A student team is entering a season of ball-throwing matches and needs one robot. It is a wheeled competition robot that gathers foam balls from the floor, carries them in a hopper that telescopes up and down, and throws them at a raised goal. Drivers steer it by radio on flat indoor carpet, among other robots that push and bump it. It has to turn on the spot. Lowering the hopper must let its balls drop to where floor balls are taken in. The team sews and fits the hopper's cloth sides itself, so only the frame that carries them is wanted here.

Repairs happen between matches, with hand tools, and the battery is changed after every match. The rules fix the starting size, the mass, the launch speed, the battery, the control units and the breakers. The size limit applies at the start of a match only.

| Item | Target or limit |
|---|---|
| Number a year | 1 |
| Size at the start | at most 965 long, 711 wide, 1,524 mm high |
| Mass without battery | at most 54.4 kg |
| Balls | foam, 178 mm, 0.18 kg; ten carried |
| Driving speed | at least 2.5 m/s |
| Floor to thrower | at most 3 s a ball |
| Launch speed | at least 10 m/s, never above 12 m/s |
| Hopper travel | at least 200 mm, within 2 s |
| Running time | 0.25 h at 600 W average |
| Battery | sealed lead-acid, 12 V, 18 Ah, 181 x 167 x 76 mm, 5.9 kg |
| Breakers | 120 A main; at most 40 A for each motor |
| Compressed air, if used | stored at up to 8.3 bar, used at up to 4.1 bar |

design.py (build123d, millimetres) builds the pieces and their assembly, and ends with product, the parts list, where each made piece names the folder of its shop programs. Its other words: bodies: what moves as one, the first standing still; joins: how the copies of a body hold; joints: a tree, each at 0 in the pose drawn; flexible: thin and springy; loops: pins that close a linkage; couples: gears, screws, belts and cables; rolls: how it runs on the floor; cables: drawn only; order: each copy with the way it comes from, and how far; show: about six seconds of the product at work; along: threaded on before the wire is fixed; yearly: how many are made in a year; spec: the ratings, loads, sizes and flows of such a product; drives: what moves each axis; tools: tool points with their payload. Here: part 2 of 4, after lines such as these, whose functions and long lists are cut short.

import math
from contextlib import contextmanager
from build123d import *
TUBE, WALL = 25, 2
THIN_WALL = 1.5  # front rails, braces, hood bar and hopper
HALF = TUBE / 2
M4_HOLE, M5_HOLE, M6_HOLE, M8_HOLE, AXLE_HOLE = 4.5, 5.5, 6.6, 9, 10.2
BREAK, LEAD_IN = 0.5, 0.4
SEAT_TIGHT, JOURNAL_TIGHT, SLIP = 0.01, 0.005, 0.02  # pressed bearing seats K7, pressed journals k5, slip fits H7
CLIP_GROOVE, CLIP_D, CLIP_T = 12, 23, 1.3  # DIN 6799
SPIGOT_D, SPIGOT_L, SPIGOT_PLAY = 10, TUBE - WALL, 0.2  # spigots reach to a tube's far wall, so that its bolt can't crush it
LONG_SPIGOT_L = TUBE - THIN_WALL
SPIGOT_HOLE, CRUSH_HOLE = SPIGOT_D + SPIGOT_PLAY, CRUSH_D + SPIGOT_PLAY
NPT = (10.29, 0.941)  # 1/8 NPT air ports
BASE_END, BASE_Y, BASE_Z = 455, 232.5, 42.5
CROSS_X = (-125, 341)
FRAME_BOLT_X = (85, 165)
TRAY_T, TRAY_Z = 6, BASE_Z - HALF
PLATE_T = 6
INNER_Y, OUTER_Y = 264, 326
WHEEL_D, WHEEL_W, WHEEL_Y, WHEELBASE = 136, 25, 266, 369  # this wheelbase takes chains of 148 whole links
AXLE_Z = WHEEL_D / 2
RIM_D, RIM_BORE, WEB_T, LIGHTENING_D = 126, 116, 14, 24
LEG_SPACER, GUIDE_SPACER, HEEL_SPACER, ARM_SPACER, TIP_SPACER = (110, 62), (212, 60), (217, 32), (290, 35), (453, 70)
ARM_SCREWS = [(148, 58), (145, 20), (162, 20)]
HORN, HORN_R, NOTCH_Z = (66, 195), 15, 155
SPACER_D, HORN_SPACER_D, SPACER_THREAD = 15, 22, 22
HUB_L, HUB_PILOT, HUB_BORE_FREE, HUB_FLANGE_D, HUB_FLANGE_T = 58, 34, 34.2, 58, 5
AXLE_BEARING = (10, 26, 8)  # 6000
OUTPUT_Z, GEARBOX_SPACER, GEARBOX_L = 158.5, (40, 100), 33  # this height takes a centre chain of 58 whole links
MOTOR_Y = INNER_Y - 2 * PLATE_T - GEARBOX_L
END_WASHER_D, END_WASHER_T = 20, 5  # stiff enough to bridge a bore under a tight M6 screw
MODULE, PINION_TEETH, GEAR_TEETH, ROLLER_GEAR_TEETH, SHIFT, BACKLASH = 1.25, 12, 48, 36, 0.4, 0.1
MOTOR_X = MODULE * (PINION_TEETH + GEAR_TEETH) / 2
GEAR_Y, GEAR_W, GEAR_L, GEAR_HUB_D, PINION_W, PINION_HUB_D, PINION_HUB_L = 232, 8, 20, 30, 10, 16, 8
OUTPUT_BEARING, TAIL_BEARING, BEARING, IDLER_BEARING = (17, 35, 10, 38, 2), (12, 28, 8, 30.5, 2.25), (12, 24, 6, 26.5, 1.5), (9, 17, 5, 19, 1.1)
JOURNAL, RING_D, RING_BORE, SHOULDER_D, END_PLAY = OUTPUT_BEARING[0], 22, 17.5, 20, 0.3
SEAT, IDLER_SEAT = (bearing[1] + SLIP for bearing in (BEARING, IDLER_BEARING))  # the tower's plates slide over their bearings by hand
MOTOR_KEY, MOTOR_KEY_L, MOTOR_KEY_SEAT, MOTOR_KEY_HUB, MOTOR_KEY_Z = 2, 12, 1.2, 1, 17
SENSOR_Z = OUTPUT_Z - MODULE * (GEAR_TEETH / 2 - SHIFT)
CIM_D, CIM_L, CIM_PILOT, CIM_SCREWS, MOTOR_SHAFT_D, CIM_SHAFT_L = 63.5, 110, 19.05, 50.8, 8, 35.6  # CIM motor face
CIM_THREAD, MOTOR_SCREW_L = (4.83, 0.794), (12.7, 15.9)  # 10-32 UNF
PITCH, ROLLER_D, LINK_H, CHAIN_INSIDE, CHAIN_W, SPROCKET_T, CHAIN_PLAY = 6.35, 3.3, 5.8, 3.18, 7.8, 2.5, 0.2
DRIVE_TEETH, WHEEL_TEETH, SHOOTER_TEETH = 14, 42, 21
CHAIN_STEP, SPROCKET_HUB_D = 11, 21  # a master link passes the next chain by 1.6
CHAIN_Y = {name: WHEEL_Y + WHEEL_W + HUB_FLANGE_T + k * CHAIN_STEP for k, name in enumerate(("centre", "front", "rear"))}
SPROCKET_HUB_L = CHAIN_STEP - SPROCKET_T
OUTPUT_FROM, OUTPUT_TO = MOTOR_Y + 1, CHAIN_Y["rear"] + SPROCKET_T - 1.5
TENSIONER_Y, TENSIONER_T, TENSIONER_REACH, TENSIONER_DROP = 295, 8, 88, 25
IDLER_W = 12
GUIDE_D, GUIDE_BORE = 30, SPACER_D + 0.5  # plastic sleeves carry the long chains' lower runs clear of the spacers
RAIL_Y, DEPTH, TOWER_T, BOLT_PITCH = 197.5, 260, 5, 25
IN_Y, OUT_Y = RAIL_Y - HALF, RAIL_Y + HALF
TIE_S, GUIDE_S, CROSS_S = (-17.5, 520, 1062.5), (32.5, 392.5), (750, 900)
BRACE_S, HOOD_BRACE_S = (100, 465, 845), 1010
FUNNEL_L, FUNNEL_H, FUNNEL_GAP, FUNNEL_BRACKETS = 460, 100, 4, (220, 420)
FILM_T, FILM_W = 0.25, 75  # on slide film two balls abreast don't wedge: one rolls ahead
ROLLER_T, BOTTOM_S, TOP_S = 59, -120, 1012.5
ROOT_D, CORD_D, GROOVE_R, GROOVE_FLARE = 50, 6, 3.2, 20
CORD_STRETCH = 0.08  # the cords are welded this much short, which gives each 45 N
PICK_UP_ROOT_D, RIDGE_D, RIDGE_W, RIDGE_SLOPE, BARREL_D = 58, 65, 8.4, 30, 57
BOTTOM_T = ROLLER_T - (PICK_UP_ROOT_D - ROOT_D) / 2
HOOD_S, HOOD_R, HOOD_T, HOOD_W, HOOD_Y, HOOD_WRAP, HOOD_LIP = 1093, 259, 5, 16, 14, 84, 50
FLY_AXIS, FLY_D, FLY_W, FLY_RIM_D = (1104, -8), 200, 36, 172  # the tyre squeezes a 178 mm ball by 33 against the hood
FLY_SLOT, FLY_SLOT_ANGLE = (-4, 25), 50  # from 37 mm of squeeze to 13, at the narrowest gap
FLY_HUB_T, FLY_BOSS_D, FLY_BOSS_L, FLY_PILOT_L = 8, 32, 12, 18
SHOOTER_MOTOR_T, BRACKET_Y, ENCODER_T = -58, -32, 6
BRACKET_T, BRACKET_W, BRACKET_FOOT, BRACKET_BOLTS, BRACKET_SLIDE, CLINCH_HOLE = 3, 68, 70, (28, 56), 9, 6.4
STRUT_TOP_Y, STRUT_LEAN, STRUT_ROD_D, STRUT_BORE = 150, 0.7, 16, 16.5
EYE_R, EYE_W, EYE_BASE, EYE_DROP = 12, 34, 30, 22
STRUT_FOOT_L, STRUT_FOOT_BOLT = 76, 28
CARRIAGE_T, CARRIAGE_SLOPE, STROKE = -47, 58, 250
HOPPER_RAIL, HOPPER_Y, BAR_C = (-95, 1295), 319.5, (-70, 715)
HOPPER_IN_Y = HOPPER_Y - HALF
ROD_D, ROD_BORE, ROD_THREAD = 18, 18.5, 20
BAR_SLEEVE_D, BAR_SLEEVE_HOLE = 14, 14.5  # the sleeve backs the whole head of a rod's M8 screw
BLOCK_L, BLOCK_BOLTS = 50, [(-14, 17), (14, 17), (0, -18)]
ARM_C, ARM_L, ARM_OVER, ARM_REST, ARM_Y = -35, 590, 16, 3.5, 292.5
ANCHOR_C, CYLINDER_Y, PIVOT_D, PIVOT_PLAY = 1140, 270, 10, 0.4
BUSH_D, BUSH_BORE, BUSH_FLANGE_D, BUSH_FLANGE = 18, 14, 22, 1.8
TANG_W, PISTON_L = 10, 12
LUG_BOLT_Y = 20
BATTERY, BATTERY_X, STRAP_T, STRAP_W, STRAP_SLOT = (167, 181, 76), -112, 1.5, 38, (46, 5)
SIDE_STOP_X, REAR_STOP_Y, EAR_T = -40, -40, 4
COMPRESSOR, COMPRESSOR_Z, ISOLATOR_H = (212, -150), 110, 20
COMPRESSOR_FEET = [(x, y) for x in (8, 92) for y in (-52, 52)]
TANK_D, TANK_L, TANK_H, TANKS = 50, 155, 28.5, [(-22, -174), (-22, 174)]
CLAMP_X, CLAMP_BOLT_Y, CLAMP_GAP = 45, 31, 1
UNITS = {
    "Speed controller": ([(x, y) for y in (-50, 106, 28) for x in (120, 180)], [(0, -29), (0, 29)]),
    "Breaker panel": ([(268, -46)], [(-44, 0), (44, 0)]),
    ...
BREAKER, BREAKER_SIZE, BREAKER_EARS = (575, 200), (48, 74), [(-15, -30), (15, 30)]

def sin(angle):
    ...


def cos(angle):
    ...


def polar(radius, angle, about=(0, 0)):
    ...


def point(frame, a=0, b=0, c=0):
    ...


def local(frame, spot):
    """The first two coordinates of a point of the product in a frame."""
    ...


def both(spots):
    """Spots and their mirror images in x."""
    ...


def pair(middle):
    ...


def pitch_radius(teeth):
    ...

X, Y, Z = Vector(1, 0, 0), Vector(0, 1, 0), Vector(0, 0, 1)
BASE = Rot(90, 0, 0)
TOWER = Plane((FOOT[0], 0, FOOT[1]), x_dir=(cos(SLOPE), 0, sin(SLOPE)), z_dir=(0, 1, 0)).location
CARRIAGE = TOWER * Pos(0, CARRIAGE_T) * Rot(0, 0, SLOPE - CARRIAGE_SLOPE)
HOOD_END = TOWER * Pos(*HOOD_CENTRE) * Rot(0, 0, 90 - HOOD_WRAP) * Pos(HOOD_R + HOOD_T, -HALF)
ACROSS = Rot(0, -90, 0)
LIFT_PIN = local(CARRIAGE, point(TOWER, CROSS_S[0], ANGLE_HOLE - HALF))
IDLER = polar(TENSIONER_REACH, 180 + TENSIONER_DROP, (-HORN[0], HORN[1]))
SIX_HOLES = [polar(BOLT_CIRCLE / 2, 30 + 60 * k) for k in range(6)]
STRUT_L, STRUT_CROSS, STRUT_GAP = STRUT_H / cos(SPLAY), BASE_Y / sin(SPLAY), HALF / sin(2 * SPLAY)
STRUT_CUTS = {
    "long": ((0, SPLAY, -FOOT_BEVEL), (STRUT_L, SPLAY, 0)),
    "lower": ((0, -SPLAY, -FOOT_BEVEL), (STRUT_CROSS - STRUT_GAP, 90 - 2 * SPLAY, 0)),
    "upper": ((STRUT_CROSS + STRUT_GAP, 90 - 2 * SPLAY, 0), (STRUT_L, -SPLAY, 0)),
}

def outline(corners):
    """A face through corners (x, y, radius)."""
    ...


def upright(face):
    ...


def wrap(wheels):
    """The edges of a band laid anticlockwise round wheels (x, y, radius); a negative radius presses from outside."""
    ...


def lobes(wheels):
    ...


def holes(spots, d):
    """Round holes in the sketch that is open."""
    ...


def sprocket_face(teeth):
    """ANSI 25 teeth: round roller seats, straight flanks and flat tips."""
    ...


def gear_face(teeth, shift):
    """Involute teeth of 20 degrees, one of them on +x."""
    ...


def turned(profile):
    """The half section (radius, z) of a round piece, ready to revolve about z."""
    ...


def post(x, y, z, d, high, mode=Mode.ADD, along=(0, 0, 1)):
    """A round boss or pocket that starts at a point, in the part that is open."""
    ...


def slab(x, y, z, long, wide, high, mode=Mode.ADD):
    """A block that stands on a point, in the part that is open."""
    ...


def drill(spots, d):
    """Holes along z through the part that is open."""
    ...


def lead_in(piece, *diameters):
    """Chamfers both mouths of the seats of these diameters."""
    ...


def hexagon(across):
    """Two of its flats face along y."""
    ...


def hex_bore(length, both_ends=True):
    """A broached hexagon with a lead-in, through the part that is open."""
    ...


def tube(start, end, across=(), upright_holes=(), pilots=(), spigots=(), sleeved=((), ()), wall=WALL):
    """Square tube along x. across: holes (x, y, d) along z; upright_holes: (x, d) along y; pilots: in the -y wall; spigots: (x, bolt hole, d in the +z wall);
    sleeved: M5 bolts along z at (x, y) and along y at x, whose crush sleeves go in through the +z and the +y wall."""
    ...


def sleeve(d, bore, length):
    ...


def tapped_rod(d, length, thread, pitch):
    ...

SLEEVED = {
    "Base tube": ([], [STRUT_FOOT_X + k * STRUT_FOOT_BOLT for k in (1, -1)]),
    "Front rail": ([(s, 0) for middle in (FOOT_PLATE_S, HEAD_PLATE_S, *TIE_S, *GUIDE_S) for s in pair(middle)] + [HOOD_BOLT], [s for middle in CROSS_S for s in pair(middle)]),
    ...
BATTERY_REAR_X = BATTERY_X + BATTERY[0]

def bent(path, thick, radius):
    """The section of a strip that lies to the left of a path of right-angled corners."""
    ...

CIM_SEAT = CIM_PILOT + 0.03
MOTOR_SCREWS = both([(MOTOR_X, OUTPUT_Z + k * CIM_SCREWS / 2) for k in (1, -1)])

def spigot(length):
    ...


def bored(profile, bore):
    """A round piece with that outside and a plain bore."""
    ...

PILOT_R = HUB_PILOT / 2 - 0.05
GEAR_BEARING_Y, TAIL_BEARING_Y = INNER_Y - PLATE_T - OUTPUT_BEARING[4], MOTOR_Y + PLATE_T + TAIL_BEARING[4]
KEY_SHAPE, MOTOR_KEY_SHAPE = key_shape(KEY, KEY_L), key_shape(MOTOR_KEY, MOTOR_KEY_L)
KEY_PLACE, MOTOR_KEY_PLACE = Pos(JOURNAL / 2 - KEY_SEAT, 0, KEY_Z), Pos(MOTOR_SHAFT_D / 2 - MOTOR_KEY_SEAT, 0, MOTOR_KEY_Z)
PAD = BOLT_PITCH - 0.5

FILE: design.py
# ---------------------------------------------------------------- shooter
def make_flywheel_plate():
    """Its slots move the flywheel toward the hood or away from it, which sets the squeeze on the ball."""
    low, high = ([polar(reach, FLY_SLOT_ANGLE, (s, 0)) for reach in FLY_SLOT] for s in pair(TIE_S[2]))
    with BuildPart() as plate:
        with BuildSketch():
            add(lobes([(*low[0], 10), (*FLY_AXIS, 20), (*high[1], 10), (*low[1], 10)]))
            holes([FLY_AXIS], SEAT)
            with Locations(*[polar(sum(FLY_SLOT) / 2, FLY_SLOT_ANGLE, (s, 0)) for s in pair(TIE_S[2])]):
                SlotCenterToCenter(FLY_SLOT[1] - FLY_SLOT[0], M5_HOLE, rotation=FLY_SLOT_ANGLE, mode=Mode.SUBTRACT)
        extrude(amount=TOWER_T)
        lead_in(plate, SEAT)
    return plate.part


FLY_HUB_L = FLY_PILOT_L + FLY_HUB_T + FLY_BOSS_L
FLY_HUB_OUTSIDE = [(PILOT_R - BREAK, 0), (PILOT_R, BREAK), (PILOT_R, FLY_PILOT_L), (HUB_FLANGE_D / 2, FLY_PILOT_L), (HUB_FLANGE_D / 2, FLY_PILOT_L + FLY_HUB_T),
                   (FLY_BOSS_D / 2, FLY_PILOT_L + FLY_HUB_T), (FLY_BOSS_D / 2, FLY_HUB_L - BREAK), (FLY_BOSS_D / 2 - BREAK, FLY_HUB_L)]


def make_flywheel_hub():
    with BuildPart() as hub:
        revolve(turned([(0, 0)] + FLY_HUB_OUTSIDE + [(0, FLY_HUB_L)]), Axis.Z)
        hex_bore(FLY_HUB_L, both_ends=False)
        drill(SIX_HOLES[::2], M5_HOLE)
        post(0, 0, FLY_HUB_L - FLY_BOSS_L / 2, 6, FLY_BOSS_D / 2, Mode.SUBTRACT, (0, 1, 0))
    return hub.part


BRACKET_AXIS = -HALF - TOWER_T - SHOOTER_MOTOR_T
BRACKET_PATH = [(-BRACKET_T, BRACKET_AXIS + 24), (-BRACKET_T, 0), (BRACKET_FOOT, 0)]


def make_motor_bracket():
    with BuildPart() as bracket:
        extrude(Plane.XZ * bent(BRACKET_PATH, BRACKET_T, BRACKET_T), amount=BRACKET_W / 2, both=True)
        with BuildSketch(Plane.YZ):
            with Locations((0, BRACKET_AXIS)):
                Circle(CIM_PILOT / 2 + 0.15)
                with GridLocations(CIM_SCREWS, 0, 2, 1):
                    Circle(M5_HOLE / 2)
        extrude(amount=-BRACKET_T, mode=Mode.SUBTRACT)
        drill([(x, 0) for x in BRACKET_BOLTS], CLINCH_HOLE)
    return bracket.part


HOOD_TAIL = HOOD_S - HOOD_BRACE_S + HALF


def make_hood_strip():
    """Its outer face starts on z = 0, runs along x to the origin and curls up."""
    outer = HOOD_R + HOOD_T
    end = Pos(0, 0, outer) * Rot(0, -HOOD_WRAP, 0) * Pos(0, 0, -outer)
    with BuildPart() as strip:
        slab(-HOOD_TAIL / 2, 0, 0, HOOD_TAIL, HOOD_W, HOOD_T)
        revolve(strip.faces().sort_by(Axis.X)[-1], Axis((0, 0, outer), (0, -1, 0)), HOOD_WRAP)
        with Locations(end):
            Box(HOOD_LIP, HOOD_W, HOOD_T, align=(Align.MIN, Align.CENTER, Align.MIN))
        with Locations(Pos(HALF - HOOD_TAIL, 0, 0), end * Pos(HALF, 0, 0)):
            Cylinder(M5_HOLE / 2, 3 * HOOD_T, mode=Mode.SUBTRACT)
    return strip.part


# ---------------------------------------------------------------- struts
def strut(which):
    with BuildPart() as piece:
        with BuildSketch(Plane.XY.offset(STRUT_CUTS[which][0][0] - TUBE)):
            Rectangle(TUBE, TUBE)
            Rectangle(TUBE - 2 * WALL, TUBE - 2 * WALL, mode=Mode.SUBTRACT)
        extrude(amount=STRUT_L + 2 * TUBE)
        for (z, mitre, bevel), keep in zip(STRUT_CUTS[which], (Keep.TOP, Keep.BOTTOM)):
            split(bisect_by=Plane((0, 0, z), z_dir=(-sin(mitre) / cos(mitre), -sin(bevel) / cos(bevel), 1)), keep=keep)
    return piece.part


def make_long_strut():
    return strut("long")


def make_lower_strut():
    return strut("lower")


def make_upper_strut():
    return strut("upper")


def make_strut_eye():
    with BuildPart() as eye:
        with BuildSketch():
            add(lobes([(0, 0, EYE_R), (1 - EYE_BASE / 2, 1 - EYE_DROP, 1), (EYE_BASE / 2 - 1, 1 - EYE_DROP, 1)]))
            holes([(0, 0)], STRUT_BORE)
        extrude(amount=EYE_W)
    return eye.part


def make_strut_foot():
    with BuildPart() as foot:
        with BuildSketch():
            RectangleRounded(STRUT_FOOT_L, 27, 3)
            holes(both([(STRUT_FOOT_BOLT, 0)]), M5_HOLE)
        extrude(amount=TOWER_T)
    return foot.part


def make_strut_rod():
    return tapped_rod(STRUT_ROD_D, 2 * IN_Y, 5, 0.8)


def make_strut_sleeve():
    return sleeve(HORN_SPACER_D, STRUT_BORE, IN_Y - STRUT_TOP_Y - EYE_W / 2 - 0.5)


# ---------------------------------------------------------------- hopper
def make_hopper_rail():
    return tube(*HOPPER_RAIL, spigots=[(ARM_C, M6_HOLE, BUSH_BORE), (ANCHOR_C, M6_HOLE, SPIGOT_HOLE)], wall=THIN_WALL)


ROD_ENDS = [(k * RAIL_Y, M8_HOLE, BAR_SLEEVE_HOLE) for k in (1, -1)]


def make_lower_bar():
    return tube(-HOPPER_IN_Y, HOPPER_IN_Y, spigots=ROD_ENDS, sleeved=SLEEVED["Lower bar"], wall=THIN_WALL)


def make_upper_bar():
    return tube(-HOPPER_IN_Y, HOPPER_IN_Y, spigots=ROD_ENDS, wall=THIN_WALL)


def make_bar_sleeve():
    return sleeve(BAR_SLEEVE_D, M8_HOLE, LONG_SPIGOT_L)


def make_slide_rod():
    return tapped_rod(ROD_D, BAR_C[1] - BAR_C[0] - TUBE, 8, 1.25)


def make_hopper_arm():
    return tube(-ARM_OVER, ARM_L + ARM_OVER, [(0, 0, BUSH_D)], spigots=[(ARM_L, M6_HOLE, SPIGOT_HOLE)], wall=THIN_WALL)


BLOCK_CORNERS = [(BLOCK_L / 2, -12, 4), (BLOCK_L / 2, 26, 2), (-BLOCK_L / 2, 26, 2), (-BLOCK_L / 2, -12, 4), (0, -29, 10)]


def make_guide_block():
    with BuildPart() as block:
        with BuildSketch():
            add(outline(BLOCK_CORNERS))
            holes(BLOCK_BOLTS, M5_HOLE)
        extrude(amount=TUBE)
        post(-BLOCK_L / 2, 0, HALF, ROD_BORE, BLOCK_L, Mode.SUBTRACT, (1, 0, 0))
    return block.part


def guide_plate(s):
    spot = lambda c, d: local(TOWER, point(CARRIAGE, s + c, d))
    with BuildPart() as plate:
        with BuildSketch():
            shoulder, tip = spot(0, -12)[1], spot(0, -29)[1]
            add(outline([(s + PAD, shoulder, 4), (s + PAD, HALF, 3), (s - PAD, HALF, 3), (s - PAD, shoulder, 4), (s, tip, 10)]))
            holes([(a, 0) for a in pair(s)] + [spot(*bolt) for bolt in BLOCK_BOLTS], M5_HOLE)
        extrude(amount=TOWER_T)
    return plate.part


def make_lower_guide_plate():
    return guide_plate(GUIDE_S[0])


def make_upper_guide_plate():
    return guide_plate(GUIDE_S[1])


def make_rod_lug():
    with BuildPart() as lug:
        with BuildSketch():
            add(lobes([(-LUG_BOLT_Y, 0, 11), (LUG_BOLT_Y, 0, 11), (0, LIFT_PIN[1], 12)]))
            holes(both([(LUG_BOLT_Y, 0)]), M5_HOLE)
            holes([(0, LIFT_PIN[1])], M8_HOLE)
        extrude(amount=TOWER_T)
    return lug.part


BUSH_OUTSIDE = [(BUSH_D / 2 - 0.2, 0), (BUSH_D / 2 + 0.04, BREAK), (BUSH_D / 2 + 0.04, TUBE), (BUSH_FLANGE_D / 2, TUBE), (BUSH_FLANGE_D / 2, TUBE + BUSH_FLANGE)]


def make_arm_bush():
    return bored(BUSH_OUTSIDE, BUSH_BORE)


ARM_SLEEVE_L = LONG_SPIGOT_L + HOPPER_IN_Y - ARM_Y + HALF + PIVOT_PLAY
KNEE_STANDOFF, ANCHOR_STANDOFF = (y - CYLINDER_Y - (TANG_W + PIVOT_PLAY) / 2 for y in (ARM_Y - HALF, HOPPER_IN_Y))


ARM_SLEEVE_R = (BUSH_BORE - SPIGOT_PLAY) / 2
ARM_SLEEVE_OUTSIDE = [(ARM_SLEEVE_R - BREAK, 0), (ARM_SLEEVE_R, BREAK), (ARM_SLEEVE_R, ARM_SLEEVE_L)]


def make_arm_sleeve():
    return bored(ARM_SLEEVE_OUTSIDE, M6_HOLE)


def stud_profile(standoff):
    end = standoff + TANG_W + PIVOT_PLAY
    return spigot(LONG_SPIGOT_L) + [(SPACER_D / 2, standoff), (PIVOT_D / 2, standoff), (PIVOT_D / 2, end - 0.3), (PIVOT_D / 2 - 0.3, end)]


def make_knee_stud():
    return bored(stud_profile(KNEE_STANDOFF), M6_HOLE)


def make_anchor_stud():
    return bored(stud_profile(ANCHOR_STANDOFF), M6_HOLE)


# ---------------------------------------------------------------- bought parts
BUTTON_HEADS = {CIM_THREAD[0]: (9.2, 2.6, 3.2), 4: (7.6, 2.2, 2.5), 5: (9.5, 2.75, 3), 6: (10.5, 3.3, 4), 8: (14, 4.4, 5), 10: (17.5, 5.5, 6)}
NUTS = {4: (7, 3.2, 5), 5: (8, 4.7, 6.2), 6: (10, 5.2, 7), 10: (16, 8.4, 11.4)}
LARGE_WASHERS = {"Large washer M5": (15, 5.3, 1.2), "Large washer M6": (18, 6.4, 1.6), "Pivot washer": (22, 6.6, 2)}
AXLE_NUT_WASHER = (20, 10.5, 2)  # ISO 7089


def socket(z, across, depth):
    with Locations((0, 0, z)):
        add(Solid.extrude(hexagon(across), (0, 0, -depth)), mode=Mode.SUBTRACT)


def make_button_screw(d, length):
    head, high, key = BUTTON_HEADS[d]
    with BuildPart() as screw:
        revolve(turned([(0, -length), (d / 2, -length), (d / 2, 0), (head / 2, 0), (head / 2, 0.2 * high), (0.4 * head, 0.65 * high), (0.63 * key, high), (0, high)]), Axis.Z)
        socket(high, key, 0.6 * high)
    return screw.part


def make_cap_screw(d, length):
    with BuildPart() as screw:
        post(0, 0, -length, d, length)
        post(0, 0, 0, {5: 8.5, 6: 10}[d], d)
        socket(d, d - 1, d / 2)
    return screw.part


def make_set_screw(d, length):
    with BuildPart() as screw:
        post(0, 0, -length, d, length)
        socket(0, d / 2, d / 2)
    return screw.part


def make_tapping_screw():
    with BuildPart() as screw:
        revolve(turned([(0, -16), (0.4, -16), (2.1, -12.6), (2.1, 0), (4, 0), (4, 2), (2.6, 3.4), (0, 3.4)]), Axis.Z)
        for size in ((4, 0.9), (0.9, 4)):
            slab(0, 0, 1.8, *size, 2, Mode.SUBTRACT)
    return screw.part


def make_nut(d, across=None, high=None):
    across, high, whole = NUTS[d] if across is None else (across, high, high)
    with BuildPart() as nut:
        with BuildSketch():
            RegularPolygon(across / 2, 6, major_radius=False)
        extrude(amount=high)
        post(0, 0, 0, 0.92 * across, whole)
        Hole(d / 2)
    return nut.part


def make_e_clip():
    with BuildPart() as clip:
        add(sleeve(CLIP_D, CLIP_GROOVE, CLIP_T))
        slab(CLIP_D / 2, 0, 0, CLIP_D, 0.85 * CLIP_GROOVE, CLIP_T, Mode.SUBTRACT)
    return clip.part


def make_clinch_nut():
    return bored([(CLINCH_HOLE / 2, -0.9), (CLINCH_HOLE / 2, 0), (4.35, 0), (4.35, 2)], 5)


def make_slide_film():
    with BuildPart() as film:
        slab(FUNNEL_L / 2, FUNNEL_GAP + FUNNEL_H - 2 - FILM_W / 2, 0, FUNNEL_L - 8, FILM_W, FILM_T)
    return film.part


def make_bearing_ring(d, bore, wide, flange=0, flange_t=0):
    with BuildPart() as ring:
        post(0, 0, 0, d, wide)
        Hole(bore / 2)
        chamfer(ring.edges().filter_by(GeomType.CIRCLE), 0.3)
        if flange:
            add(sleeve(flange, d - 1, flange_t))
    return ring.part


def ball_circle(size):
    """Where the two rings of a bearing are parted."""
    bore, outside, *_ = size
    return bore + max(4, (outside - bore) / 3)


def make_inner_ring(size):
    bore, _, wide, *_ = size
    return make_bearing_ring(ball_circle(size) - 0.1, bore, wide)


def make_flanged_ring(size):
    _, outside, *rest = size
    return make_bearing_ring(outside, ball_circle(size), *rest)


def make_motor(d, length, pilot, screws, thread, vents=()):
    """A motor behind its face at z = 0, with rolled end caps and two lead bosses."""
    with BuildPart() as motor:
        r = d / 2
        revolve(turned([(0, -length), (8, -length), (9, 3 - length), (r - 2, 3 - length), (r, 5 - length), (r, 11 - length), (r - 0.6, 12 - length), (r, 13 - length),
                        (r, -0.3 * length - 1), (r - 0.6, -0.3 * length), (r, 1 - 0.3 * length), (r, -1), (r - 1, 0), (pilot / 2, 0), (pilot / 2, 3), (0, 3)]), Axis.Z)
        post(0, 0, -15, MOTOR_SHAFT_D + 0.1, 18, Mode.SUBTRACT)
        for k in (1, -1):
            post(k * screws / 2, 0, -10, thread, 10, Mode.SUBTRACT)
            post(0.36 * d, k * 5, -length, 6, 4)
        for angle in vents:
            post(*polar(0.34 * d, angle), -length, 4, 7, Mode.SUBTRACT)
    return motor.part


def make_motor_shaft(length):
    with BuildPart() as shaft:
        post(0, 0, -15, MOTOR_SHAFT_D, length + 15)
        add(MOTOR_KEY_PLACE * MOTOR_KEY_SHAPE, mode=Mode.SUBTRACT)
    return shaft.part


def keyed_wheel(teeth, wide):
    """A slip fit on the motor's shaft and key; the set screw in its hub holds it along the shaft."""
    with BuildPart() as wheel:
        post(0, 0, 0, PINION_HUB_D, PINION_HUB_L)
        extrude(Pos(0, 0, PINION_HUB_L) * teeth, amount=wide)
        Hole((MOTOR_SHAFT_D + SLIP) / 2)
        slab(MOTOR_SHAFT_D / 2, 0, 0, 2 * MOTOR_KEY_HUB, MOTOR_KEY + SLIP, PINION_HUB_L + wide, Mode.SUBTRACT)
        post(0, 0, PINION_HUB_L / 2, 4, PINION_HUB_D, Mode.SUBTRACT, (0, 1, 0))
    return wheel.part


def make_pinion():
    return keyed_wheel(Rot(0, 0, 180 / PINION_TEETH) * gear_face(PINION_TEETH, SHIFT), PINION_W)


def make_motor_sprocket():
    return keyed_wheel(sprocket_face(SHOOTER_TEETH), SPROCKET_T)


ENCODER_PLUG, ENCODER_DISC_Z = (0, -30, ENCODER_T / 2), 3.3


def make_encoder_case():
    """It lies on the motor's face, located by the pilot and clamped by the motor's two screws."""
    with BuildPart() as case:
        with BuildSketch():
            add(lobes([(-CIM_SCREWS / 2, 0, 6), (0, 0, 22), (CIM_SCREWS / 2, 0, 6), (0, 0, 22)]))
            with Locations((0, ENCODER_PLUG[1])):
                Rectangle(12, 12, align=(Align.CENTER, Align.MIN))
            holes([(0, 0)], CIM_SEAT)
            holes(both([(CIM_SCREWS / 2, 0)]), M5_HOLE)
        extrude(amount=ENCODER_T)
    return case.part


def make_encoder_disc():
    return sleeve(CIM_PILOT - 0.3, MOTOR_SHAFT_D - 0.05, 2.4)


def make_idler():
    with BuildPart() as idler:
        extrude(Pos(0, 0, 4) * sprocket_face(DRIVE_TEETH), amount=SPROCKET_T)
        post(0, 0, 0.5, 21, 11)
        Hole(6.05)
    return idler.part


def links_round(wheels):
    return 2 * round(Wire(wrap(wheels)).length / PITCH / 2)


def make_chain(wheels):  # one solid for all links
    """Two rows of waisted side plates, with rollers on the free runs; the sprockets' teeth stand between the rows, and guide the nearer one."""
    path, links = Wire(wrap(wheels)), links_round(wheels)
    stops = [(path @ (k / links / 2), (path % (k / links / 2)).rotate(Axis.Z, -90) * (LINK_H / 2 - 0.7 * (k % 2))) for k in range(2 * links)]
    plates = upright(Face(Wire.make_polygon([p + n for p, n in stops]), [Wire.make_polygon([p - n for p, n in stops])]))
    free = [p for p, _ in stops[::2] if all(math.dist((p.X, p.Y), (x, y)) > abs(r) + 3.5 for x, y, r in wheels)]
    middle = CHAIN_INSIDE / 2 - CHAIN_PLAY
    with BuildPart() as chain:
        for z in (-CHAIN_W / 2, CHAIN_INSIDE / 2):
            extrude(Pos(0, 0, middle + z) * plates, amount=(CHAIN_W - CHAIN_INSIDE) / 2)
        with Locations(*[p + Z * middle for p in free]):
            Cylinder(ROLLER_D / 2, CHAIN_INSIDE)
    return chain.part


DRIVE_WHEEL, BIG_R, OVER_GUIDE = (0, OUTPUT_Z, pitch_radius(DRIVE_TEETH)), pitch_radius(WHEEL_TEETH), -(GUIDE_D + LINK_H) / 2
CHAINS = {
    "centre": [DRIVE_WHEEL, (0, AXLE_Z, BIG_R)],
    "front": [DRIVE_WHEEL, (*IDLER, -pitch_radius(DRIVE_TEETH)), (-WHEELBASE, AXLE_Z, BIG_R), (-GUIDE_SPACER[0], GUIDE_SPACER[1], OVER_GUIDE)],
    "rear": [DRIVE_WHEEL, (*GUIDE_SPACER, OVER_GUIDE), (WHEELBASE, AXLE_Z, BIG_R)],
    "shooter": [(CROSS_S[1], SHOOTER_MOTOR_T, pitch_radius(SHOOTER_TEETH)), (*FLY_AXIS, BIG_R)],
}
CORD_PATH = Wire(wrap([(BOTTOM_S, BOTTOM_T, (PICK_UP_ROOT_D + CORD_D) / 2), (TOP_S, ROLLER_T, (ROOT_D + CORD_D) / 2)]))
CORD_CUT = round(CORD_PATH.length / (1 + CORD_STRETCH), -1)


def make_cord():
    with BuildPart() as cord:
        with BuildSketch(Plane(CORD_PATH @ 0, z_dir=CORD_PATH % 0)):
            Circle(CORD_D / 2)
        sweep(path=CORD_PATH)
    return cord.part


OMNI_ROLLERS, OMNI_ROLLER_D, OMNI_ROLLER_W = 16, 20, 13
OMNI_RING_R = AXLE_Z - OMNI_ROLLER_D / 2


def make_omni_wheel():
    """Slotted plates that grip a ring of wire."""
    with BuildPart() as wheel:
        revolve(turned([(HUB_PILOT / 2, 0), (32, 0), (36, 8), (OMNI_RING_R + 8, 8), (OMNI_RING_R + 8, WHEEL_W - 8), (36, WHEEL_W - 8), (32, WHEEL_W), (HUB_PILOT / 2, WHEEL_W)]), Axis.Z)
        with Locations((0, 0, WHEEL_W / 2)):
            Torus(OMNI_RING_R, 1.5, mode=Mode.SUBTRACT)
            with PolarLocations(OMNI_RING_R, OMNI_ROLLERS):
                Box(OMNI_ROLLER_D + 2, OMNI_ROLLER_W + 1, WHEEL_W, mode=Mode.SUBTRACT)
        drill(SIX_HOLES, 5)
    return wheel.part


def make_omni_rollers():  # all rollers and their wire as one
    r, w = OMNI_ROLLER_D / 2, OMNI_ROLLER_W / 2
    with BuildPart() as roller:
        with BuildSketch():
            with BuildLine():
                Polyline((r - 0.5, w), (0, w), (0, -w), (r - 0.5, -w))
                ThreePointArc((r - 0.5, -w), (r, 0), (r - 0.5, w))
            make_face()
        revolve(axis=Axis.Y)
    with BuildPart() as ring:
        with Locations((0, 0, WHEEL_W / 2)):
            Torus(OMNI_RING_R, 1.5)
            with PolarLocations(OMNI_RING_R, OMNI_ROLLERS):
                add(roller.part)
    return ring.part


def make_flywheel():
    with BuildPart() as wheel:
        r, w = FLY_RIM_D / 2, FLY_W
        revolve(turned([(HUB_PILOT / 2, 0), (32, 0), (38, 3), (r - 8, 3), (r - 5, 0), (r, 0), (r, w), (r - 5, w), (r - 8, w - 3), (38, w - 3), (32, w), (HUB_PILOT / 2, w)]), Axis.Z)
        drill(SIX_HOLES, M5_HOLE)
    return wheel.part


def make_flywheel_tyre():
    with BuildPart() as tyre:
        revolve(Plane.XZ * outline([(FLY_RIM_D / 2, 0.5, 0), (FLY_D / 2, 0.5, 10), (FLY_D / 2, FLY_W - 0.5, 10), (FLY_RIM_D / 2, FLY_W - 0.5, 0)]), Axis.Z)
        for z in (6, FLY_W / 2 - 5, FLY_W / 2 + 5, FLY_W - 6):  # the tread's grooves
            add(Pos(0, 0, z - 0.75) * sleeve(FLY_D + 2, FLY_D - 4, 1.5), mode=Mode.SUBTRACT)
    return tyre.part


def make_barrel(size, pin, port_way):
    """A round-body air cylinder along x from its rear pivot, with two push-in fittings."""
    bore, d, length, rod = size
    with BuildPart() as barrel:
        with BuildSketch(Plane.XY.offset(-TANG_W / 2)):
            add(lobes([(0, 0, 8), (16, 0, 8)]))
        extrude(amount=TANG_W)
        post(18, 0, 0, d, length - 18, along=(1, 0, 0))
        post(length, 0, 0, 16, 15, along=(1, 0, 0))
        for x in (28, length - 10):
            post(x, 0, 0, 11, d / 2 + 10, along=port_way)
        Hole(pin / 2)
        post(36, 0, 0, bore, STROKE + PISTON_L, Mode.SUBTRACT, (1, 0, 0))
        post(36, 0, 0, rod + 0.1, length, Mode.SUBTRACT, (1, 0, 0))
    return barrel.part


def make_piston(size, reach, eye):
    bore, _, _, rod = size
    with BuildPart() as piston:
        post(36, 0, 0, bore - 0.1, PISTON_L, along=(1, 0, 0))
        post(36, 0, 0, rod, reach - 36, along=(1, 0, 0))
        if eye:
            post(reach - 30, 0, 0, 9, 26, along=(1, 0, 0))
            post(reach, 0, -TANG_W / 2, 18, TANG_W)
            drill([(reach, 0)], PIVOT_D + 0.1)
    return piston.part


def make_sensor():
    with BuildPart() as sensor:
        post(0, 0, -30, 8, 30)
        post(0, 0, -36, 6, 6)
    return sensor.part


# Terminals and ports of the units, in their own coordinates
BATTERY_POSTS = {"plus": (BATTERY[0] + 8, -66, 58), "minus": (BATTERY[0] + 8, 66, 58)}
CONTROLLER_POSTS = {(x, y): (16 * x, 29 * y, 20) for x in (1, -1) for y in (1, -1)}
PANEL_POSTS = {(k, row): (-36 + 9 * k, 26 * row, 26) for k in range(9) for row in (1, -1)}
SIGNAL_PINS = [(-30, -60 + 10 * k, 32) for k in range(13)]
BREAKER_STUDS, BOOT_L = {k: (-12 * k, 29 * k, 26) for k in (1, -1)}, 14
VALVE_TOP, VALVE_ROWS = 44, {"lift": -12, "left": 0, "right": 12}
VALVE_PORTS = {(name, n): (12 * n - 24, y, VALVE_TOP) for name, y in VALVE_ROWS.items() for n in (0, 1)}
VALVE_INLET, VALVE_PLUG, VALVE_POSTS = (12, -12, VALVE_TOP), (25, 12, VALVE_TOP), [(25, y, VALVE_TOP) for y in (-4, 4)]


def make_battery():
    with BuildPart() as battery:
        slab(BATTERY[0] / 2, 0, 0, *BATTERY)
        fillet(battery.edges().filter_by(Axis.Y), 4)
        for x, y, z in BATTERY_POSTS.values():
            slab(x - 2, y, z - 6, 14, 14, 6)
    return battery.part


def make_battery_strap():
    """It passes round the front cross tube, under the tray and up through the slot."""
    front, top = CROSS_X[0] - HALF, BATTERY[2]
    with BuildPart() as strap:
        with BuildSketch(Plane.XZ):
            add(inside := outline([(front, -TRAY_T, 0), (BATTERY_REAR_X, -TRAY_T, 0), (BATTERY_REAR_X, top, 4), (BATTERY_X, top, 4), (front, TUBE, 0)]))
            offset(amount=STRAP_T)
            add(inside, mode=Mode.SUBTRACT)
        extrude(amount=STRAP_W / 2, both=True)
    return strap.part


CONNECTOR_L, CONNECTOR_POLES, CONTACT_DEPTH = 81, 8, 8


def make_battery_connector():  # plug and socket as one
    with BuildPart() as connector:
        Box(CONNECTOR_L, 37, 16)
        fillet(connector.edges().filter_by(Axis.X), 5)
        with GridLocations(CONNECTOR_L, 2 * CONNECTOR_POLES, 2, 2):
            Cylinder(4.1, 2 * CONTACT_DEPTH, rotation=(0, 90, 0), mode=Mode.SUBTRACT)
    return connector.part


TIE_EYE = 11


def make_cable_tie():
    """A tie on its adhesive base; cables run along x."""
    with BuildPart() as tie:
        slab(0, 0, 0, 19, 19, 2)
        post(-2.4, 0, TIE_EYE, 19.4, 4.8, along=(1, 0, 0))
        post(-2.4, 0, TIE_EYE, 17, 4.8, Mode.SUBTRACT, (1, 0, 0))
    return tie.part


def unit_base(name, long, wide):
    slab(0, 0, 0, long, wide, EAR_T)
    drill(UNITS[name][1], M4_HOLE)


def make_speed_controller():
    with BuildPart() as unit:
        unit_base("Speed controller", 57, 70)
        slab(0, 0, 0, 57, 44, 30)
        slab(-4, 0, 30, 40, 40, 12)
        post(-4, 0, 34, 37, 8, Mode.SUBTRACT)
        post(-4, 0, 34, 18, 7)
        with Locations((-4, 0, 37)):
            with PolarLocations(12.5, 7):
                Box(10, 7, 1, rotation=(35, 0, 0))
        slab(23, 0, 30, 5, 10, 4)
        for x, y, z in CONTROLLER_POSTS.values():
            post(x, y, 0, 9, z)
    return unit.part


def make_main_breaker():
    """Rubber boots cover both studs and their lugs."""
    with BuildPart() as unit:
        slab(0, 0, 0, *BREAKER_SIZE, EAR_T)
        drill(BREAKER_EARS, M4_HOLE)
        slab(0, 0, 0, 44, 42, 32)
        post(0, 0, 32, 10, 6)
        for x, y, z in BREAKER_STUDS.values():
            post(x, y, 0, 14, 34)
            post(x, y, z, 12, BOOT_L, along=(-1, 0, 0))
    return unit.part


def make_breaker_panel():
    with BuildPart() as unit:
        unit_base("Breaker panel", 100, 76)
        slab(0, 0, 0, 76, 70, 18)
        for x, y, z in PANEL_POSTS.values():
            post(x, y, 0, 6, z)
        with Locations((0, -10, 30)):
            with GridLocations(9, 0, 9, 1):
                Box(6, 18, 24)
        for x in (-22, 22):
            post(x, 11, 0, 12, 32)
    return unit.part


def make_robot_controller():
    with BuildPart() as unit:
        unit_base("Robot controller", 86, 156)
        slab(0, 0, 0, 86, 130, 26)
        for x, y, z in SIGNAL_PINS:
            slab(x, y, 26, 9, 5, z - 26)
        slab(22, 52, 26, 30, 12, 8)
        for y in (-52, -40, -20, -10):
            post(28, y, 26, 6, 6)
    return unit.part


def make_radio_modem():
    with BuildPart() as unit:
        unit_base("Radio modem", 104, 54)
        slab(0, 0, 0, 78, 54, 24)
        slab(-15, -16, 24, 30, 12, 8)
        post(28, 14, 24, 8, 60)
    return unit.part

def make_backup_battery():
    with BuildPart() as unit:
        unit_base("Backup battery", 92, 32)
        slab(0, 0, 0, 66, 32, 30)
        slab(-24, 0, 30, 10, 16, 4)
    return unit.part


def make_relay():
    with BuildPart() as unit:
        unit_base("Relay", 38, 54)
        slab(0, 0, 0, 38, 32, 24)
        for x in (-13, 13):
            for y in (-10, 10):
                post(x, y, 24, 6, 6)
        slab(0, 0, 24, 5, 10, 6)
    return unit.part


def make_valve_block():
    """Three valves on one manifold, each with two work ports; the manifold has the inlet and the silenced exhausts."""
    with BuildPart() as unit:
        unit_base("Valve block", 88, 38)
        slab(0, 0, 0, 62, 38, 16)
        for y in VALVE_ROWS.values():
            slab(-13, y, 16, 36, 11, 20)
        slab(18, 0, 16, 26, 38, 20)
        for x, y, z in [*VALVE_PORTS.values(), VALVE_INLET]:
            post(x, y, z - 8, 10, 8)
        for x, y, z in [*VALVE_POSTS, VALVE_PLUG]:
            slab(x, y, z - 8, 8, 6, 8)
    return unit.part


GAUGE_PORT, GAUGE_D, GAUGE_H = (10, -30, 26), 27, 19  # a second port on the regulator's inlet side takes the tanks' gauge


def make_regulator():
    with BuildPart() as unit:
        unit_base("Regulator", 72, 36)
        slab(0, 0, 0, 46, 34, 26)
        post(0, 0, 26, 22, 24)
        for x in (-18, 18):
            post(x, 0, 26, 10, 8)
        slab(GAUGE_PORT[0], GAUGE_PORT[1] + 3, 0, 20, 26, GAUGE_PORT[2])
        post(*GAUGE_PORT, NPT[0], NPT_L + 1, Mode.SUBTRACT, -Z)
    return unit.part


def make_tank():
    with BuildPart() as tank:
        post(0, 0, -TANK_L / 2, TANK_D, TANK_L)
        fillet(tank.edges().filter_by(GeomType.CIRCLE), 10)
        post(0, 0, -TANK_L / 2 - 10, 14, TANK_L + 20)
        for k in (1, -1):
            post(0, 0, k * (TANK_L / 2 + 4), 10, 18, along=(0, 1, 0))
    return tank.part


def make_tank_clamp():
    """One of two like halves, which stand apart until their bolts draw them onto the tank."""
    with BuildPart() as clamp:
        slab(0, 0, 0, 16, 2 * CLAMP_BOLT_Y + 14, TANK_H - CLAMP_GAP / 2)
        post(-8, 0, TANK_H, TANK_D, 16, Mode.SUBTRACT, (1, 0, 0))
        drill([(0, k * CLAMP_BOLT_Y) for k in (1, -1)], M5_HOLE)
    return clamp.part


FOOT_Z, HEAD_Z, FILTER = TRAY_Z + ISOLATOR_H - COMPRESSOR_Z, 68, (-10, -46, -3)


def make_compressor():
    """Built about the point where the cylinder's axis crosses the motor's."""
    with BuildPart() as pump:
        revolve(outline([(-46, 0, 0), (-46, 42, 8), (34, 42, 2), (34, 40, 0), (132, 40, 0), (132, 41, 0), (150, 41, 5), (150, 14, 0), (154, 12, 0), (154, 0, 0)]), Axis.X)
        with BuildSketch():
            RectangleRounded(74, 72, 22)
        extrude(amount=46)
        post(0, 0, 46, 68, 8)
        with BuildSketch(Plane.XY.offset(54)):
            RectangleRounded(76, 76, 24)
        extrude(amount=7)
        post(0, 0, 61, 70, 19)
        fillet(pump.edges().sort_by(Axis.Z)[-1], 3)
        with Locations((0, 0, 63)):
            with PolarLocations(38, 4, 45):
                Cylinder(3.5, 4)
        post(-42, 0, HEAD_Z, 18, 84, along=(1, 0, 0))
        post(*FILTER, 14, 12, along=(0, 1, 0))
        for x in sorted({x for x, _ in COMPRESSOR_FEET}):
            slab(x, 0, FOOT_Z, 22, 124, EAR_T)
            slab(x, 0, FOOT_Z, 22, 56, 34)
        for z in (-24, -14, 8, 19):
            slab(24, -38, z, 9, 18, 6, Mode.SUBTRACT)
        for k in (1, -1):  # the heads of the motor's tie bolts
            post(30, k * 41, -3, 7, 8, along=(1, 0, 0))
        for k in range(-3, 4):
            post(141, *polar(38, 180 + 14 * k), 5, 6, Mode.SUBTRACT, (0, *polar(1, 180 + 14 * k)))
        post(124, -24, 24, 17, 11)  # the leads' grommet
        for x in (120, 128):
            post(x, -24, 24, 7, 14)
        for x, y in COMPRESSOR_FEET:
            post(x, y, FOOT_Z, M5_HOLE, EAR_T, Mode.SUBTRACT)
        post(42, 0, HEAD_Z, NPT[0], 10, Mode.SUBTRACT, (-1, 0, 0))
        post(*FILTER, NPT[0], 8, Mode.SUBTRACT, (0, 1, 0))
    return pump.part


def make_air_filter():
    with BuildPart() as cap:
        post(0, 0, -7, NPT[0], 7)
        post(0, 0, 0, 26, 7)
        fillet(cap.edges().sort_by(Axis.Z)[-1], 2)
        post(0, 0, 3, 9, 4, Mode.SUBTRACT)
    return cap.part


FITTING_AF, FITTING_L, NPT_L = 19, 42, 7
FITTING_PORTS = {
    "Push-in outlet": Plane((0, FITTING_AF / 2, 9), z_dir=Y),
    "Relief valve": Plane((0, FITTING_AF / 2, 27), z_dir=Y),
    "Vent cock": Plane((0, -FITTING_AF / 2, 27), z_dir=-Y),
    "Pressure switch": Plane.XY.offset(FITTING_L),
}
OUTLET_L, SWITCH_POSTS = 25, {k: (0, 4 * k, 22) for k in (1, -1)}


def make_outlet_fitting():
    """A brass manifold, slim enough to turn over the compressor's motor; its branches are screwed in afterwards."""
    with BuildPart() as fitting:
        post(0, 0, -8, NPT[0], 9)
        extrude(Pos(0, 0, 1) * hexagon(FITTING_AF), amount=FITTING_L - 1)
        for port in FITTING_PORTS.values():
            post(*port.origin, NPT[0], NPT_L + 1, Mode.SUBTRACT, -port.z_dir)
    return fitting.part


def make_branch(across, high, d=0, length=0, posts=()):
    """An air fitting: its 1/8 NPT thread, a hexagon and a round body or terminals."""
    with BuildPart() as branch:
        post(0, 0, -NPT_L, NPT[0], NPT_L + 1)
        extrude(Pos(0, 0, 1) * hexagon(across), amount=high - 1)
        if d:
            post(0, 0, high, d, length - high)
        for x, y, z in posts:
            post(x, y, high, 4, z - high)
    return branch.part


def make_isolator():
    with BuildPart() as mount:
        post(0, 0, 0, 18, ISOLATOR_H)
        post(0, 0, -14, 5, ISOLATOR_H + 26)
    return mount.part


# ---------------------------------------------------------------- places and order of assembly
places, bodies, joins, order, joints, couples, loops, drives = {}, {"frame": []}, [], [], [], [], [], []
open_steps = [order]
SIDES, WASHER = {"left": 1, "right": -1}, "Large washer M5"
BOLT_LENGTHS = (12, 16, *range(20, 70, 5), *range(70, 120, 10))


def way(place, a=0, b=0, c=1):
    return point(place, a, b, c) - place.position


UP, REAR, ALONG, BEHIND = way(TOWER, 1, 0, 0), way(TOWER, 0, 1, 0), way(CARRIAGE, 1, 0, 0), way(CARRIAGE, 0, 1, 0)
RADIAL = way(HOOD_END, 1, 0, 0)


def at(frame, spot, y, side, turn=0, inward=False):
    """A place y from the middle on one side, whose z points outward."""
    return frame * Pos(*spot, side * y) * Rot(0, 0, turn) * Rot(180 * ((side < 0) != inward), 0, 0)


def flat(frame, y, thick, side, spot=(0, 0), turn=0):
    """The place of a plate that reaches outward from y."""
    return frame * Pos(*spot, y if side > 0 else -y - thick) * Rot(0, 0, turn)


def facing(spot, z, x=None):
    return Plane(spot, x_dir=x, z_dir=z).location


def corner(spot, a, b):
    return facing(spot, a.cross(b), a)


def copy(piece, place, body="frame"):
    places.setdefault(piece, []).append(place)
    bodies.setdefault(body, []).append(name := f"{piece}-{len(places[piece])}")
    return name


def step(names, source, travel):
    open_steps[-1].append({"put": list(names), "from": [round(v, 5) for v in source], "travel": travel})


def put(piece, spots, source=None, travel=40, body="frame"):
    """One step: copies that come from a direction, or else from their own +z."""
    many = spots if isinstance(spots, list) else [spots]
    names = [copy(piece, place, body) for place in many]
    step(names, source or way(many[0]), travel)
    return names if many is spots else names[0]


def put_along(piece, spots, path, body="frame"):
    """One step: copies that come by several straight moves, given from their places outward."""
    names = [copy(piece, place, body) for place in spots]
    open_steps[-1].append({"put": names, "path": [[round(v, 3) for v in move] for move in path]})
    return names


def unit(fixed, moving, place, source, body, on="frame", travel=40):
    """The fixed and the moving part of something that is bought as one."""
    names = [copy(fixed, place, on), copy(moving, place, body)]
    step(names, source, travel)
    return names


def wound(piece, place):
    open_steps[-1].append({"put": [name := copy(piece, place)], "in_place": "wound"})
    return name


@contextmanager
def group(name, source, travel):
    open_steps.append([])
    yield
    steps = open_steps.pop()
    open_steps[-1].append({"group": name, "steps": steps})
    step(["@" + name], source, travel)


def screws(size, heads, body="frame", kind="screw"):
    """Screws into tapped metal, at the places of their heads."""
    put(f"Thread lock {kind} {size}", heads, travel=float(size.split("x")[1]) + 2, body=body)


def bolts(d, heads, grip, body="frame", kind="Screw", under_head=None, under_nut=None):
    """The shortest bolts that pass their lock nuts by a pitch. M5 is drawn up to 5 N m on metal and crush sleeves, and to 1.5 N m on plastics."""
    head_t, nut_t = (LARGE_WASHERS[washer][2] if washer else 0 for washer in (under_head, under_nut))
    length = next(n for n in BOLT_LENGTHS if n >= head_t + grip + nut_t + NUTS[d][2] + 0.15 * d)
    behind = lambda depth: [head * Pos(0, 0, -depth) * Rot(180, 0, 0) for head in heads]
    free = length - head_t - grip + 2
    if under_head:
        put(under_head, heads, travel=10, body=body)
    put(f"{kind} M{d}x{length}", [head * Pos(0, 0, head_t) for head in heads], travel=length + 2, body=body)
    if under_nut:
        put(under_nut, behind(grip), travel=free, body=body)
    put(f"Nut M{d}", behind(grip + nut_t), travel=free, body=body)


def set_screw(size, place, z, radius, body, kind="Set screw"):
    put(f"{kind} {size}", place * Pos(radius + int(size.split("x")[1]), 0, z) * Rot(0, 90, 0), travel=30, body=body)


def crush_sleeves(piece, n=-1, body="frame"):
    """Into one copy of a tube, as far as its far wall."""
    place, (across, upright) = places[piece][n], SLEEVED[piece]
    name, wall = ("Crush sleeve", WALL) if piece in ("Base tube", "Rear rail") else ("Long crush sleeve", THIN_WALL)
    for spots in ([Pos(x, y, wall - HALF) for x, y in across], [Pos(x, wall - HALF) * Rot(-90, 0, 0) for x in upright]):
        if spots:
            put(name, [place * spot for spot in spots], travel=TUBE, body=body)


def pressed_into(plate, size, place, body):
    """A gearbox bearing, pressed in up to its flange."""
    joins.append([unit(f"{size} bearing outer", f"{size} bearing inner", place, -way(place), body, travel=12)[0], plate, "press"])


def pressed_onto(shaft, size, axis, y, body):
    """The two bearings of a tower shaft, pressed up to its shoulders on the bench."""
    for k in (1, -1):
        joins.append([unit(f"{size} bearing outer", f"{size} bearing inner", at(TOWER, axis, y, k), k * Y, body, travel=12)[1], shaft, "press"])


def clip_onto(shaft, axis, clips, body):
    for k, y in clips:
        joins.append([put("E-clip", at(TOWER, axis, y, k), -UP, 20, body), shaft, "snap"])


def hinge(name, spot, on="frame", **more):
    joints.append({"name": name, "type": "hinge", "on": on, "moves": name, "at": list(spot), "axis": [0, -1, 0], **more})


def keyed(piece, place, teeth_z, body):
    """Key, wheel and set screw on a motor's shaft."""
    put("Motor key", place * MOTOR_KEY_PLACE, way(place, 1, 0, 0), 10, body)
    name = put(piece, place * Pos(0, 0, teeth_z - PINION_HUB_L), body=body)
    set_screw("M4x4", place * Rot(0, 0, 90), teeth_z - PINION_HUB_L / 2, MOTOR_SHAFT_D / 2, body, "Thread lock set screw")
    return name


def build_base():
    near = put("Base tube", BASE * Pos(0, BASE_Z, BASE_Y))
    cross = put("Cross tube", [BASE * Pos(x, BASE_Z) * ACROSS for x in CROSS_X], Z)
    far = put("Base tube", BASE * Pos(0, BASE_Z, -BASE_Y) * Rot(180, 0, 0), Y)
    joins.extend([a, b, "weld"] for a in (near, far) for b in cross)  # TIG


def wheel_arms(y, k):
    return [flat(BASE, y, PLATE_T, k), flat(BASE, y, PLATE_T, k) * Pos(0, 0, PLATE_T) * Rot(0, 180, 0)]


def build_gearbox(hand, k):
    """Built up from the motor plate, and closed by the gear plate."""
    out, shaft, centre = -k * Y, f"{hand} output shaft", (0, OUTPUT_Z)
    plate = put("Motor plate", flat(BASE, MOTOR_Y, PLATE_T, k))
    pressed_into(plate, "Tail", at(BASE, centre, TAIL_BEARING_Y, k, inward=True), shaft)
    put("Gear sensor", at(BASE, (0, SENSOR_Z), GEAR_Y - 1, k), -out)
    put("Thin nut M8", at(BASE, (0, SENSOR_Z), MOTOR_Y, k, inward=True))
    motors, pinions = [], {}
    for end, x in (("front", -MOTOR_X), ("rear", MOTOR_X)):
        rotor, place = f"{hand} {end} motor", at(BASE, (x, OUTPUT_Z), MOTOR_Y, k, -90)
        with group(rotor, -out, 50):
            motors.append(unit("CIM motor", "CIM shaft", place, -out, rotor))
            pinions[rotor] = keyed("Pinion", place, GEAR_Y - MOTOR_Y - 1, rotor)
        hinge(rotor, place.position)
    put("Thread lock motor screw", [at(BASE, spot, MOTOR_Y + PLATE_T, k) for spot in MOTOR_SCREWS], travel=15)
    with group(shaft, out, 50):
        put("Output shaft", place := at(BASE, centre, OUTPUT_FROM, k), body=shaft)
        put("Key", place * KEY_PLACE, X, body=shaft)
        gear = put("Drive gear", at(BASE, centre, GEAR_Y, k), travel=100, body=shaft)
        put("Gear ring", at(BASE, centre, GEAR_Y + GEAR_L, k), travel=80, body=shaft)
    couples.extend({"follows": rotor, "drive": shaft, "ratio": -GEAR_TEETH / PINION_TEETH, "between": [pinion, gear]} for rotor, pinion in pinions.items())
    for piece, spot in (("Pilot spacer", HORN), ("Gearbox spacer", GEARBOX_SPACER)):
        put(piece, [at(BASE, spot, MOTOR_Y + PLATE_T, k) for spot in both([spot])])
    with group(f"{hand} gear plate", out, 80):
        pressed_into(put("Gear plate", flat(BASE, INNER_Y - PLATE_T, PLATE_T, k)), "Output", at(BASE, centre, GEAR_BEARING_Y, k), shaft)
    screws("M6x45", [at(BASE, spot, MOTOR_Y, k, inward=True) for spot in both([GEARBOX_SPACER])])
    put("Shaft sleeve", at(BASE, centre, GEAR_BEARING_Y + OUTPUT_BEARING[2], k), travel=70, body=shaft)
    sprockets = {end: put("Drive sprocket", at(BASE, centre, y - SPROCKET_HUB_L, k), body=shaft) for end, y in CHAIN_Y.items()}
    put("End washer", place := at(BASE, centre, CHAIN_Y["rear"] + SPROCKET_T, k), body=shaft)
    screws("M6x20", [place * Pos(0, 0, END_WASHER_T)], body=shaft)
    hinge(shaft, point(BASE, *centre, k * GEAR_Y))
    return motors, sprockets


def build_wheel(hand, k, end, x):
    """It goes onto its axle bolt, which stands in the outer wall."""
    out, body = -k * Y, f"{hand} {end} wheel"
    on_axle = lambda y, inward=False: at(BASE, (x, AXLE_Z), y, k, inward=inward)
    outer_face = OUTER_Y + PLATE_T * (end == "centre")
    put("Screw M10x100" if end == "centre" else "Screw M10x90", on_axle(outer_face + PLATE_T), travel=105)
    put("Axle collar" if end == "centre" else "Axle washer", on_axle(outer_face, True), travel=100)
    with group(body, -out, 100):
        hub = put("Wheel hub", on_axle(WHEEL_Y), body=body)
        joins.append([unit("Wheel bearing inner", "Wheel bearing outer", on_axle(WHEEL_Y), -out, body)[1], hub, "press"])
        put("Axle sleeve", on_axle(WHEEL_Y + AXLE_BEARING[2]), travel=60)
        joins.append([unit("Wheel bearing inner", "Wheel bearing outer", on_axle(WHEEL_Y + HUB_L - AXLE_BEARING[2]), out, body)[1], hub, "press"])
        if end == "centre":
            put("Hub ring", on_axle(WHEEL_Y + WEB_T), -out, body=body)
            rim = put("Centre wheel", on_axle(WHEEL_Y), -out, body=body)
            joins.append([tyre := put("Tread", on_axle(WHEEL_Y), -out, body=body), rim, "glue"])
        else:
            tyre = unit("Omni wheel", "Omni rollers", on_axle(WHEEL_Y), -out, body, body)[1]
        for y in range(CHAIN_Y["centre"], CHAIN_Y[end], CHAIN_STEP):
            put("Hub ring", on_axle(y), body=body)
        sprocket = put("Wheel sprocket", on_axle(CHAIN_Y[end]), body=body)
        screws("M5x40" if end == "rear" else "M5x30", [on_axle(CHAIN_Y[end] + SPROCKET_T) * Pos(*spot) for spot in SIX_HOLES], body=body)
    put("Axle washer", on_axle(INNER_Y), -out)
    hinge(body, on_axle(WHEEL_Y + WHEEL_W / 2).position)
    rolling.append([body, tyre])
    return sprocket


def build_tensioner(hand, k):
    out, horn, idler_y = -k * Y, (-HORN[0], HORN[1]), TENSIONER_Y + TENSIONER_T
    screws("M6x50", [at(BASE, horn, OUTER_Y + PLATE_T, k)])
    put("Tensioner sleeve", at(BASE, horn, idler_y, k), -out, 60)
    with group(f"{hand} tensioner", -out, 60):
        put("Tensioner arm", flat(BASE, TENSIONER_Y, TENSIONER_T, k, horn, 180 + TENSIONER_DROP))
        idler = unit("Idler bush", "Idler sprocket", at(BASE, IDLER, idler_y, k), out, f"{hand} idler")[1]
        bolts(6, [at(BASE, IDLER, idler_y + IDLER_W, k)], IDLER_W + TENSIONER_T)
    put("Tensioner post", at(BASE, horn, INNER_Y, k), -out)
    hinge(f"{hand} idler", point(BASE, *IDLER, k * idler_y))
    return idler


def build_module(hand, k):
    """Built on its outer wall; the axle nuts go on last, with the chains drawn taut."""
    out, shaft = -k * Y, f"{hand} output shaft"
    inside = lambda spots, y: [at(BASE, spot, y, k, inward=True) for spot in spots]
    on_rail, on_arm = both([LEG_SPACER, GUIDE_SPACER, HEEL_SPACER]), both([ARM_SPACER, TIP_SPACER])
    put("Standoff", [at(BASE, spot, BASE_Y + HALF, k) for spot in both([(x, BASE_Z) for x in FRAME_BOLT_X])])
    with group(f"{hand} module", out, 150):
        put("Side rail", flat(BASE, OUTER_Y + PLATE_T, PLATE_T, k))
        put("Horn plate", flat(BASE, OUTER_Y, PLATE_T, k), -out)
        put("Wheel arm", wheel_arms(OUTER_Y, k), -out)
        screws("M5x12", [at(BASE, spot, OUTER_Y + 2 * PLATE_T, k) for spot in both(ARM_SCREWS)])
        put("Module spacer", [at(BASE, spot, INNER_Y, k) for spot in on_rail + on_arm], -out)
        put("Horn spacer", at(BASE, HORN, INNER_Y, k), -out)
        screws("M6x25", [at(BASE, spot, OUTER_Y + n * PLATE_T, k) for spots, n in ((on_rail, 2), (on_arm + [HORN], 1)) for spot in spots])
        put("Chain guide", [at(BASE, spot, INNER_Y + END_PLAY, k) for spot in both([GUIDE_SPACER])], -out, 70)
        large = {end: build_wheel(hand, k, end, x) for end, x in (("centre", 0), ("front", -WHEELBASE), ("rear", WHEELBASE))}
        idler = build_tensioner(hand, k)
        with group(f"{hand} gearbox", -out, 110):
            motors, small = build_gearbox(hand, k)
        put("Wheel arm", wheel_arms(INNER_Y - PLATE_T, k), -out)
        put("Side rail", flat(BASE, INNER_Y - 2 * PLATE_T, PLATE_T, k), -out)
        screws("M5x12", inside(both(ARM_SCREWS), INNER_Y - 2 * PLATE_T))
        screws("M6x25", inside(on_rail, INNER_Y - 2 * PLATE_T) + inside(on_arm, INNER_Y - PLATE_T))
        put("End washer", inside(both([HORN]), MOTOR_Y))
        screws("M6x65", inside(both([HORN]), MOTOR_Y - END_WASHER_T), kind="cap screw")
        chains = {end: wound(f"{end.capitalize()} chain", flat(BASE, y, SPROCKET_T, k)) for end, y in CHAIN_Y.items()}
        end_axles = both([(WHEELBASE, AXLE_Z)])
        put("Washer M10", inside(end_axles, INNER_Y - PLATE_T))
        put("Nut M10", inside(end_axles, INNER_Y - PLATE_T - AXLE_NUT_WASHER[2]) + inside([(0, AXLE_Z)], INNER_Y - 2 * PLATE_T), travel=20)
    couples.append({"follows": shaft, "drive": f"{hand} centre wheel", "between": [small["centre"], large["centre"]], "belt": chains["centre"]})
    couples.extend({"follows": f"{hand} {end} wheel", "drive": shaft, "between": [large[end], small[end]], "belt": chains[end]} for end in ("front", "rear"))
    couples.append({"follows": f"{hand} idler", "drive": shaft, "between": [idler, small["front"]], "belt": chains["front"], "crossed": True})
    put("Tower foot", flat(BASE, OUT_Y + TOWER_T, TOWER_T, k), Z)
    for sign, y in ((-1, OUT_Y + TOWER_T), (1, BASE_Y - HALF)):
        bolts(6, [at(BASE, (sign * x, BASE_Z), y, k, inward=True) for x in FRAME_BOLT_X], INNER_Y - y, kind="Cap screw")
    # two CIM motors, each of 0.45 N m lasting and 2.4 N m at stall, 12:1, 85% efficient
    drives.extend({"joint": f"{hand} centre wheel", "by": motor, "rated": 4.5, "peak": 24.5, "speed": 2650, "brake": False} for motor in motors)


def on_tray(spot, z=0):
    return Pos(*spot, TRAY_Z + z)
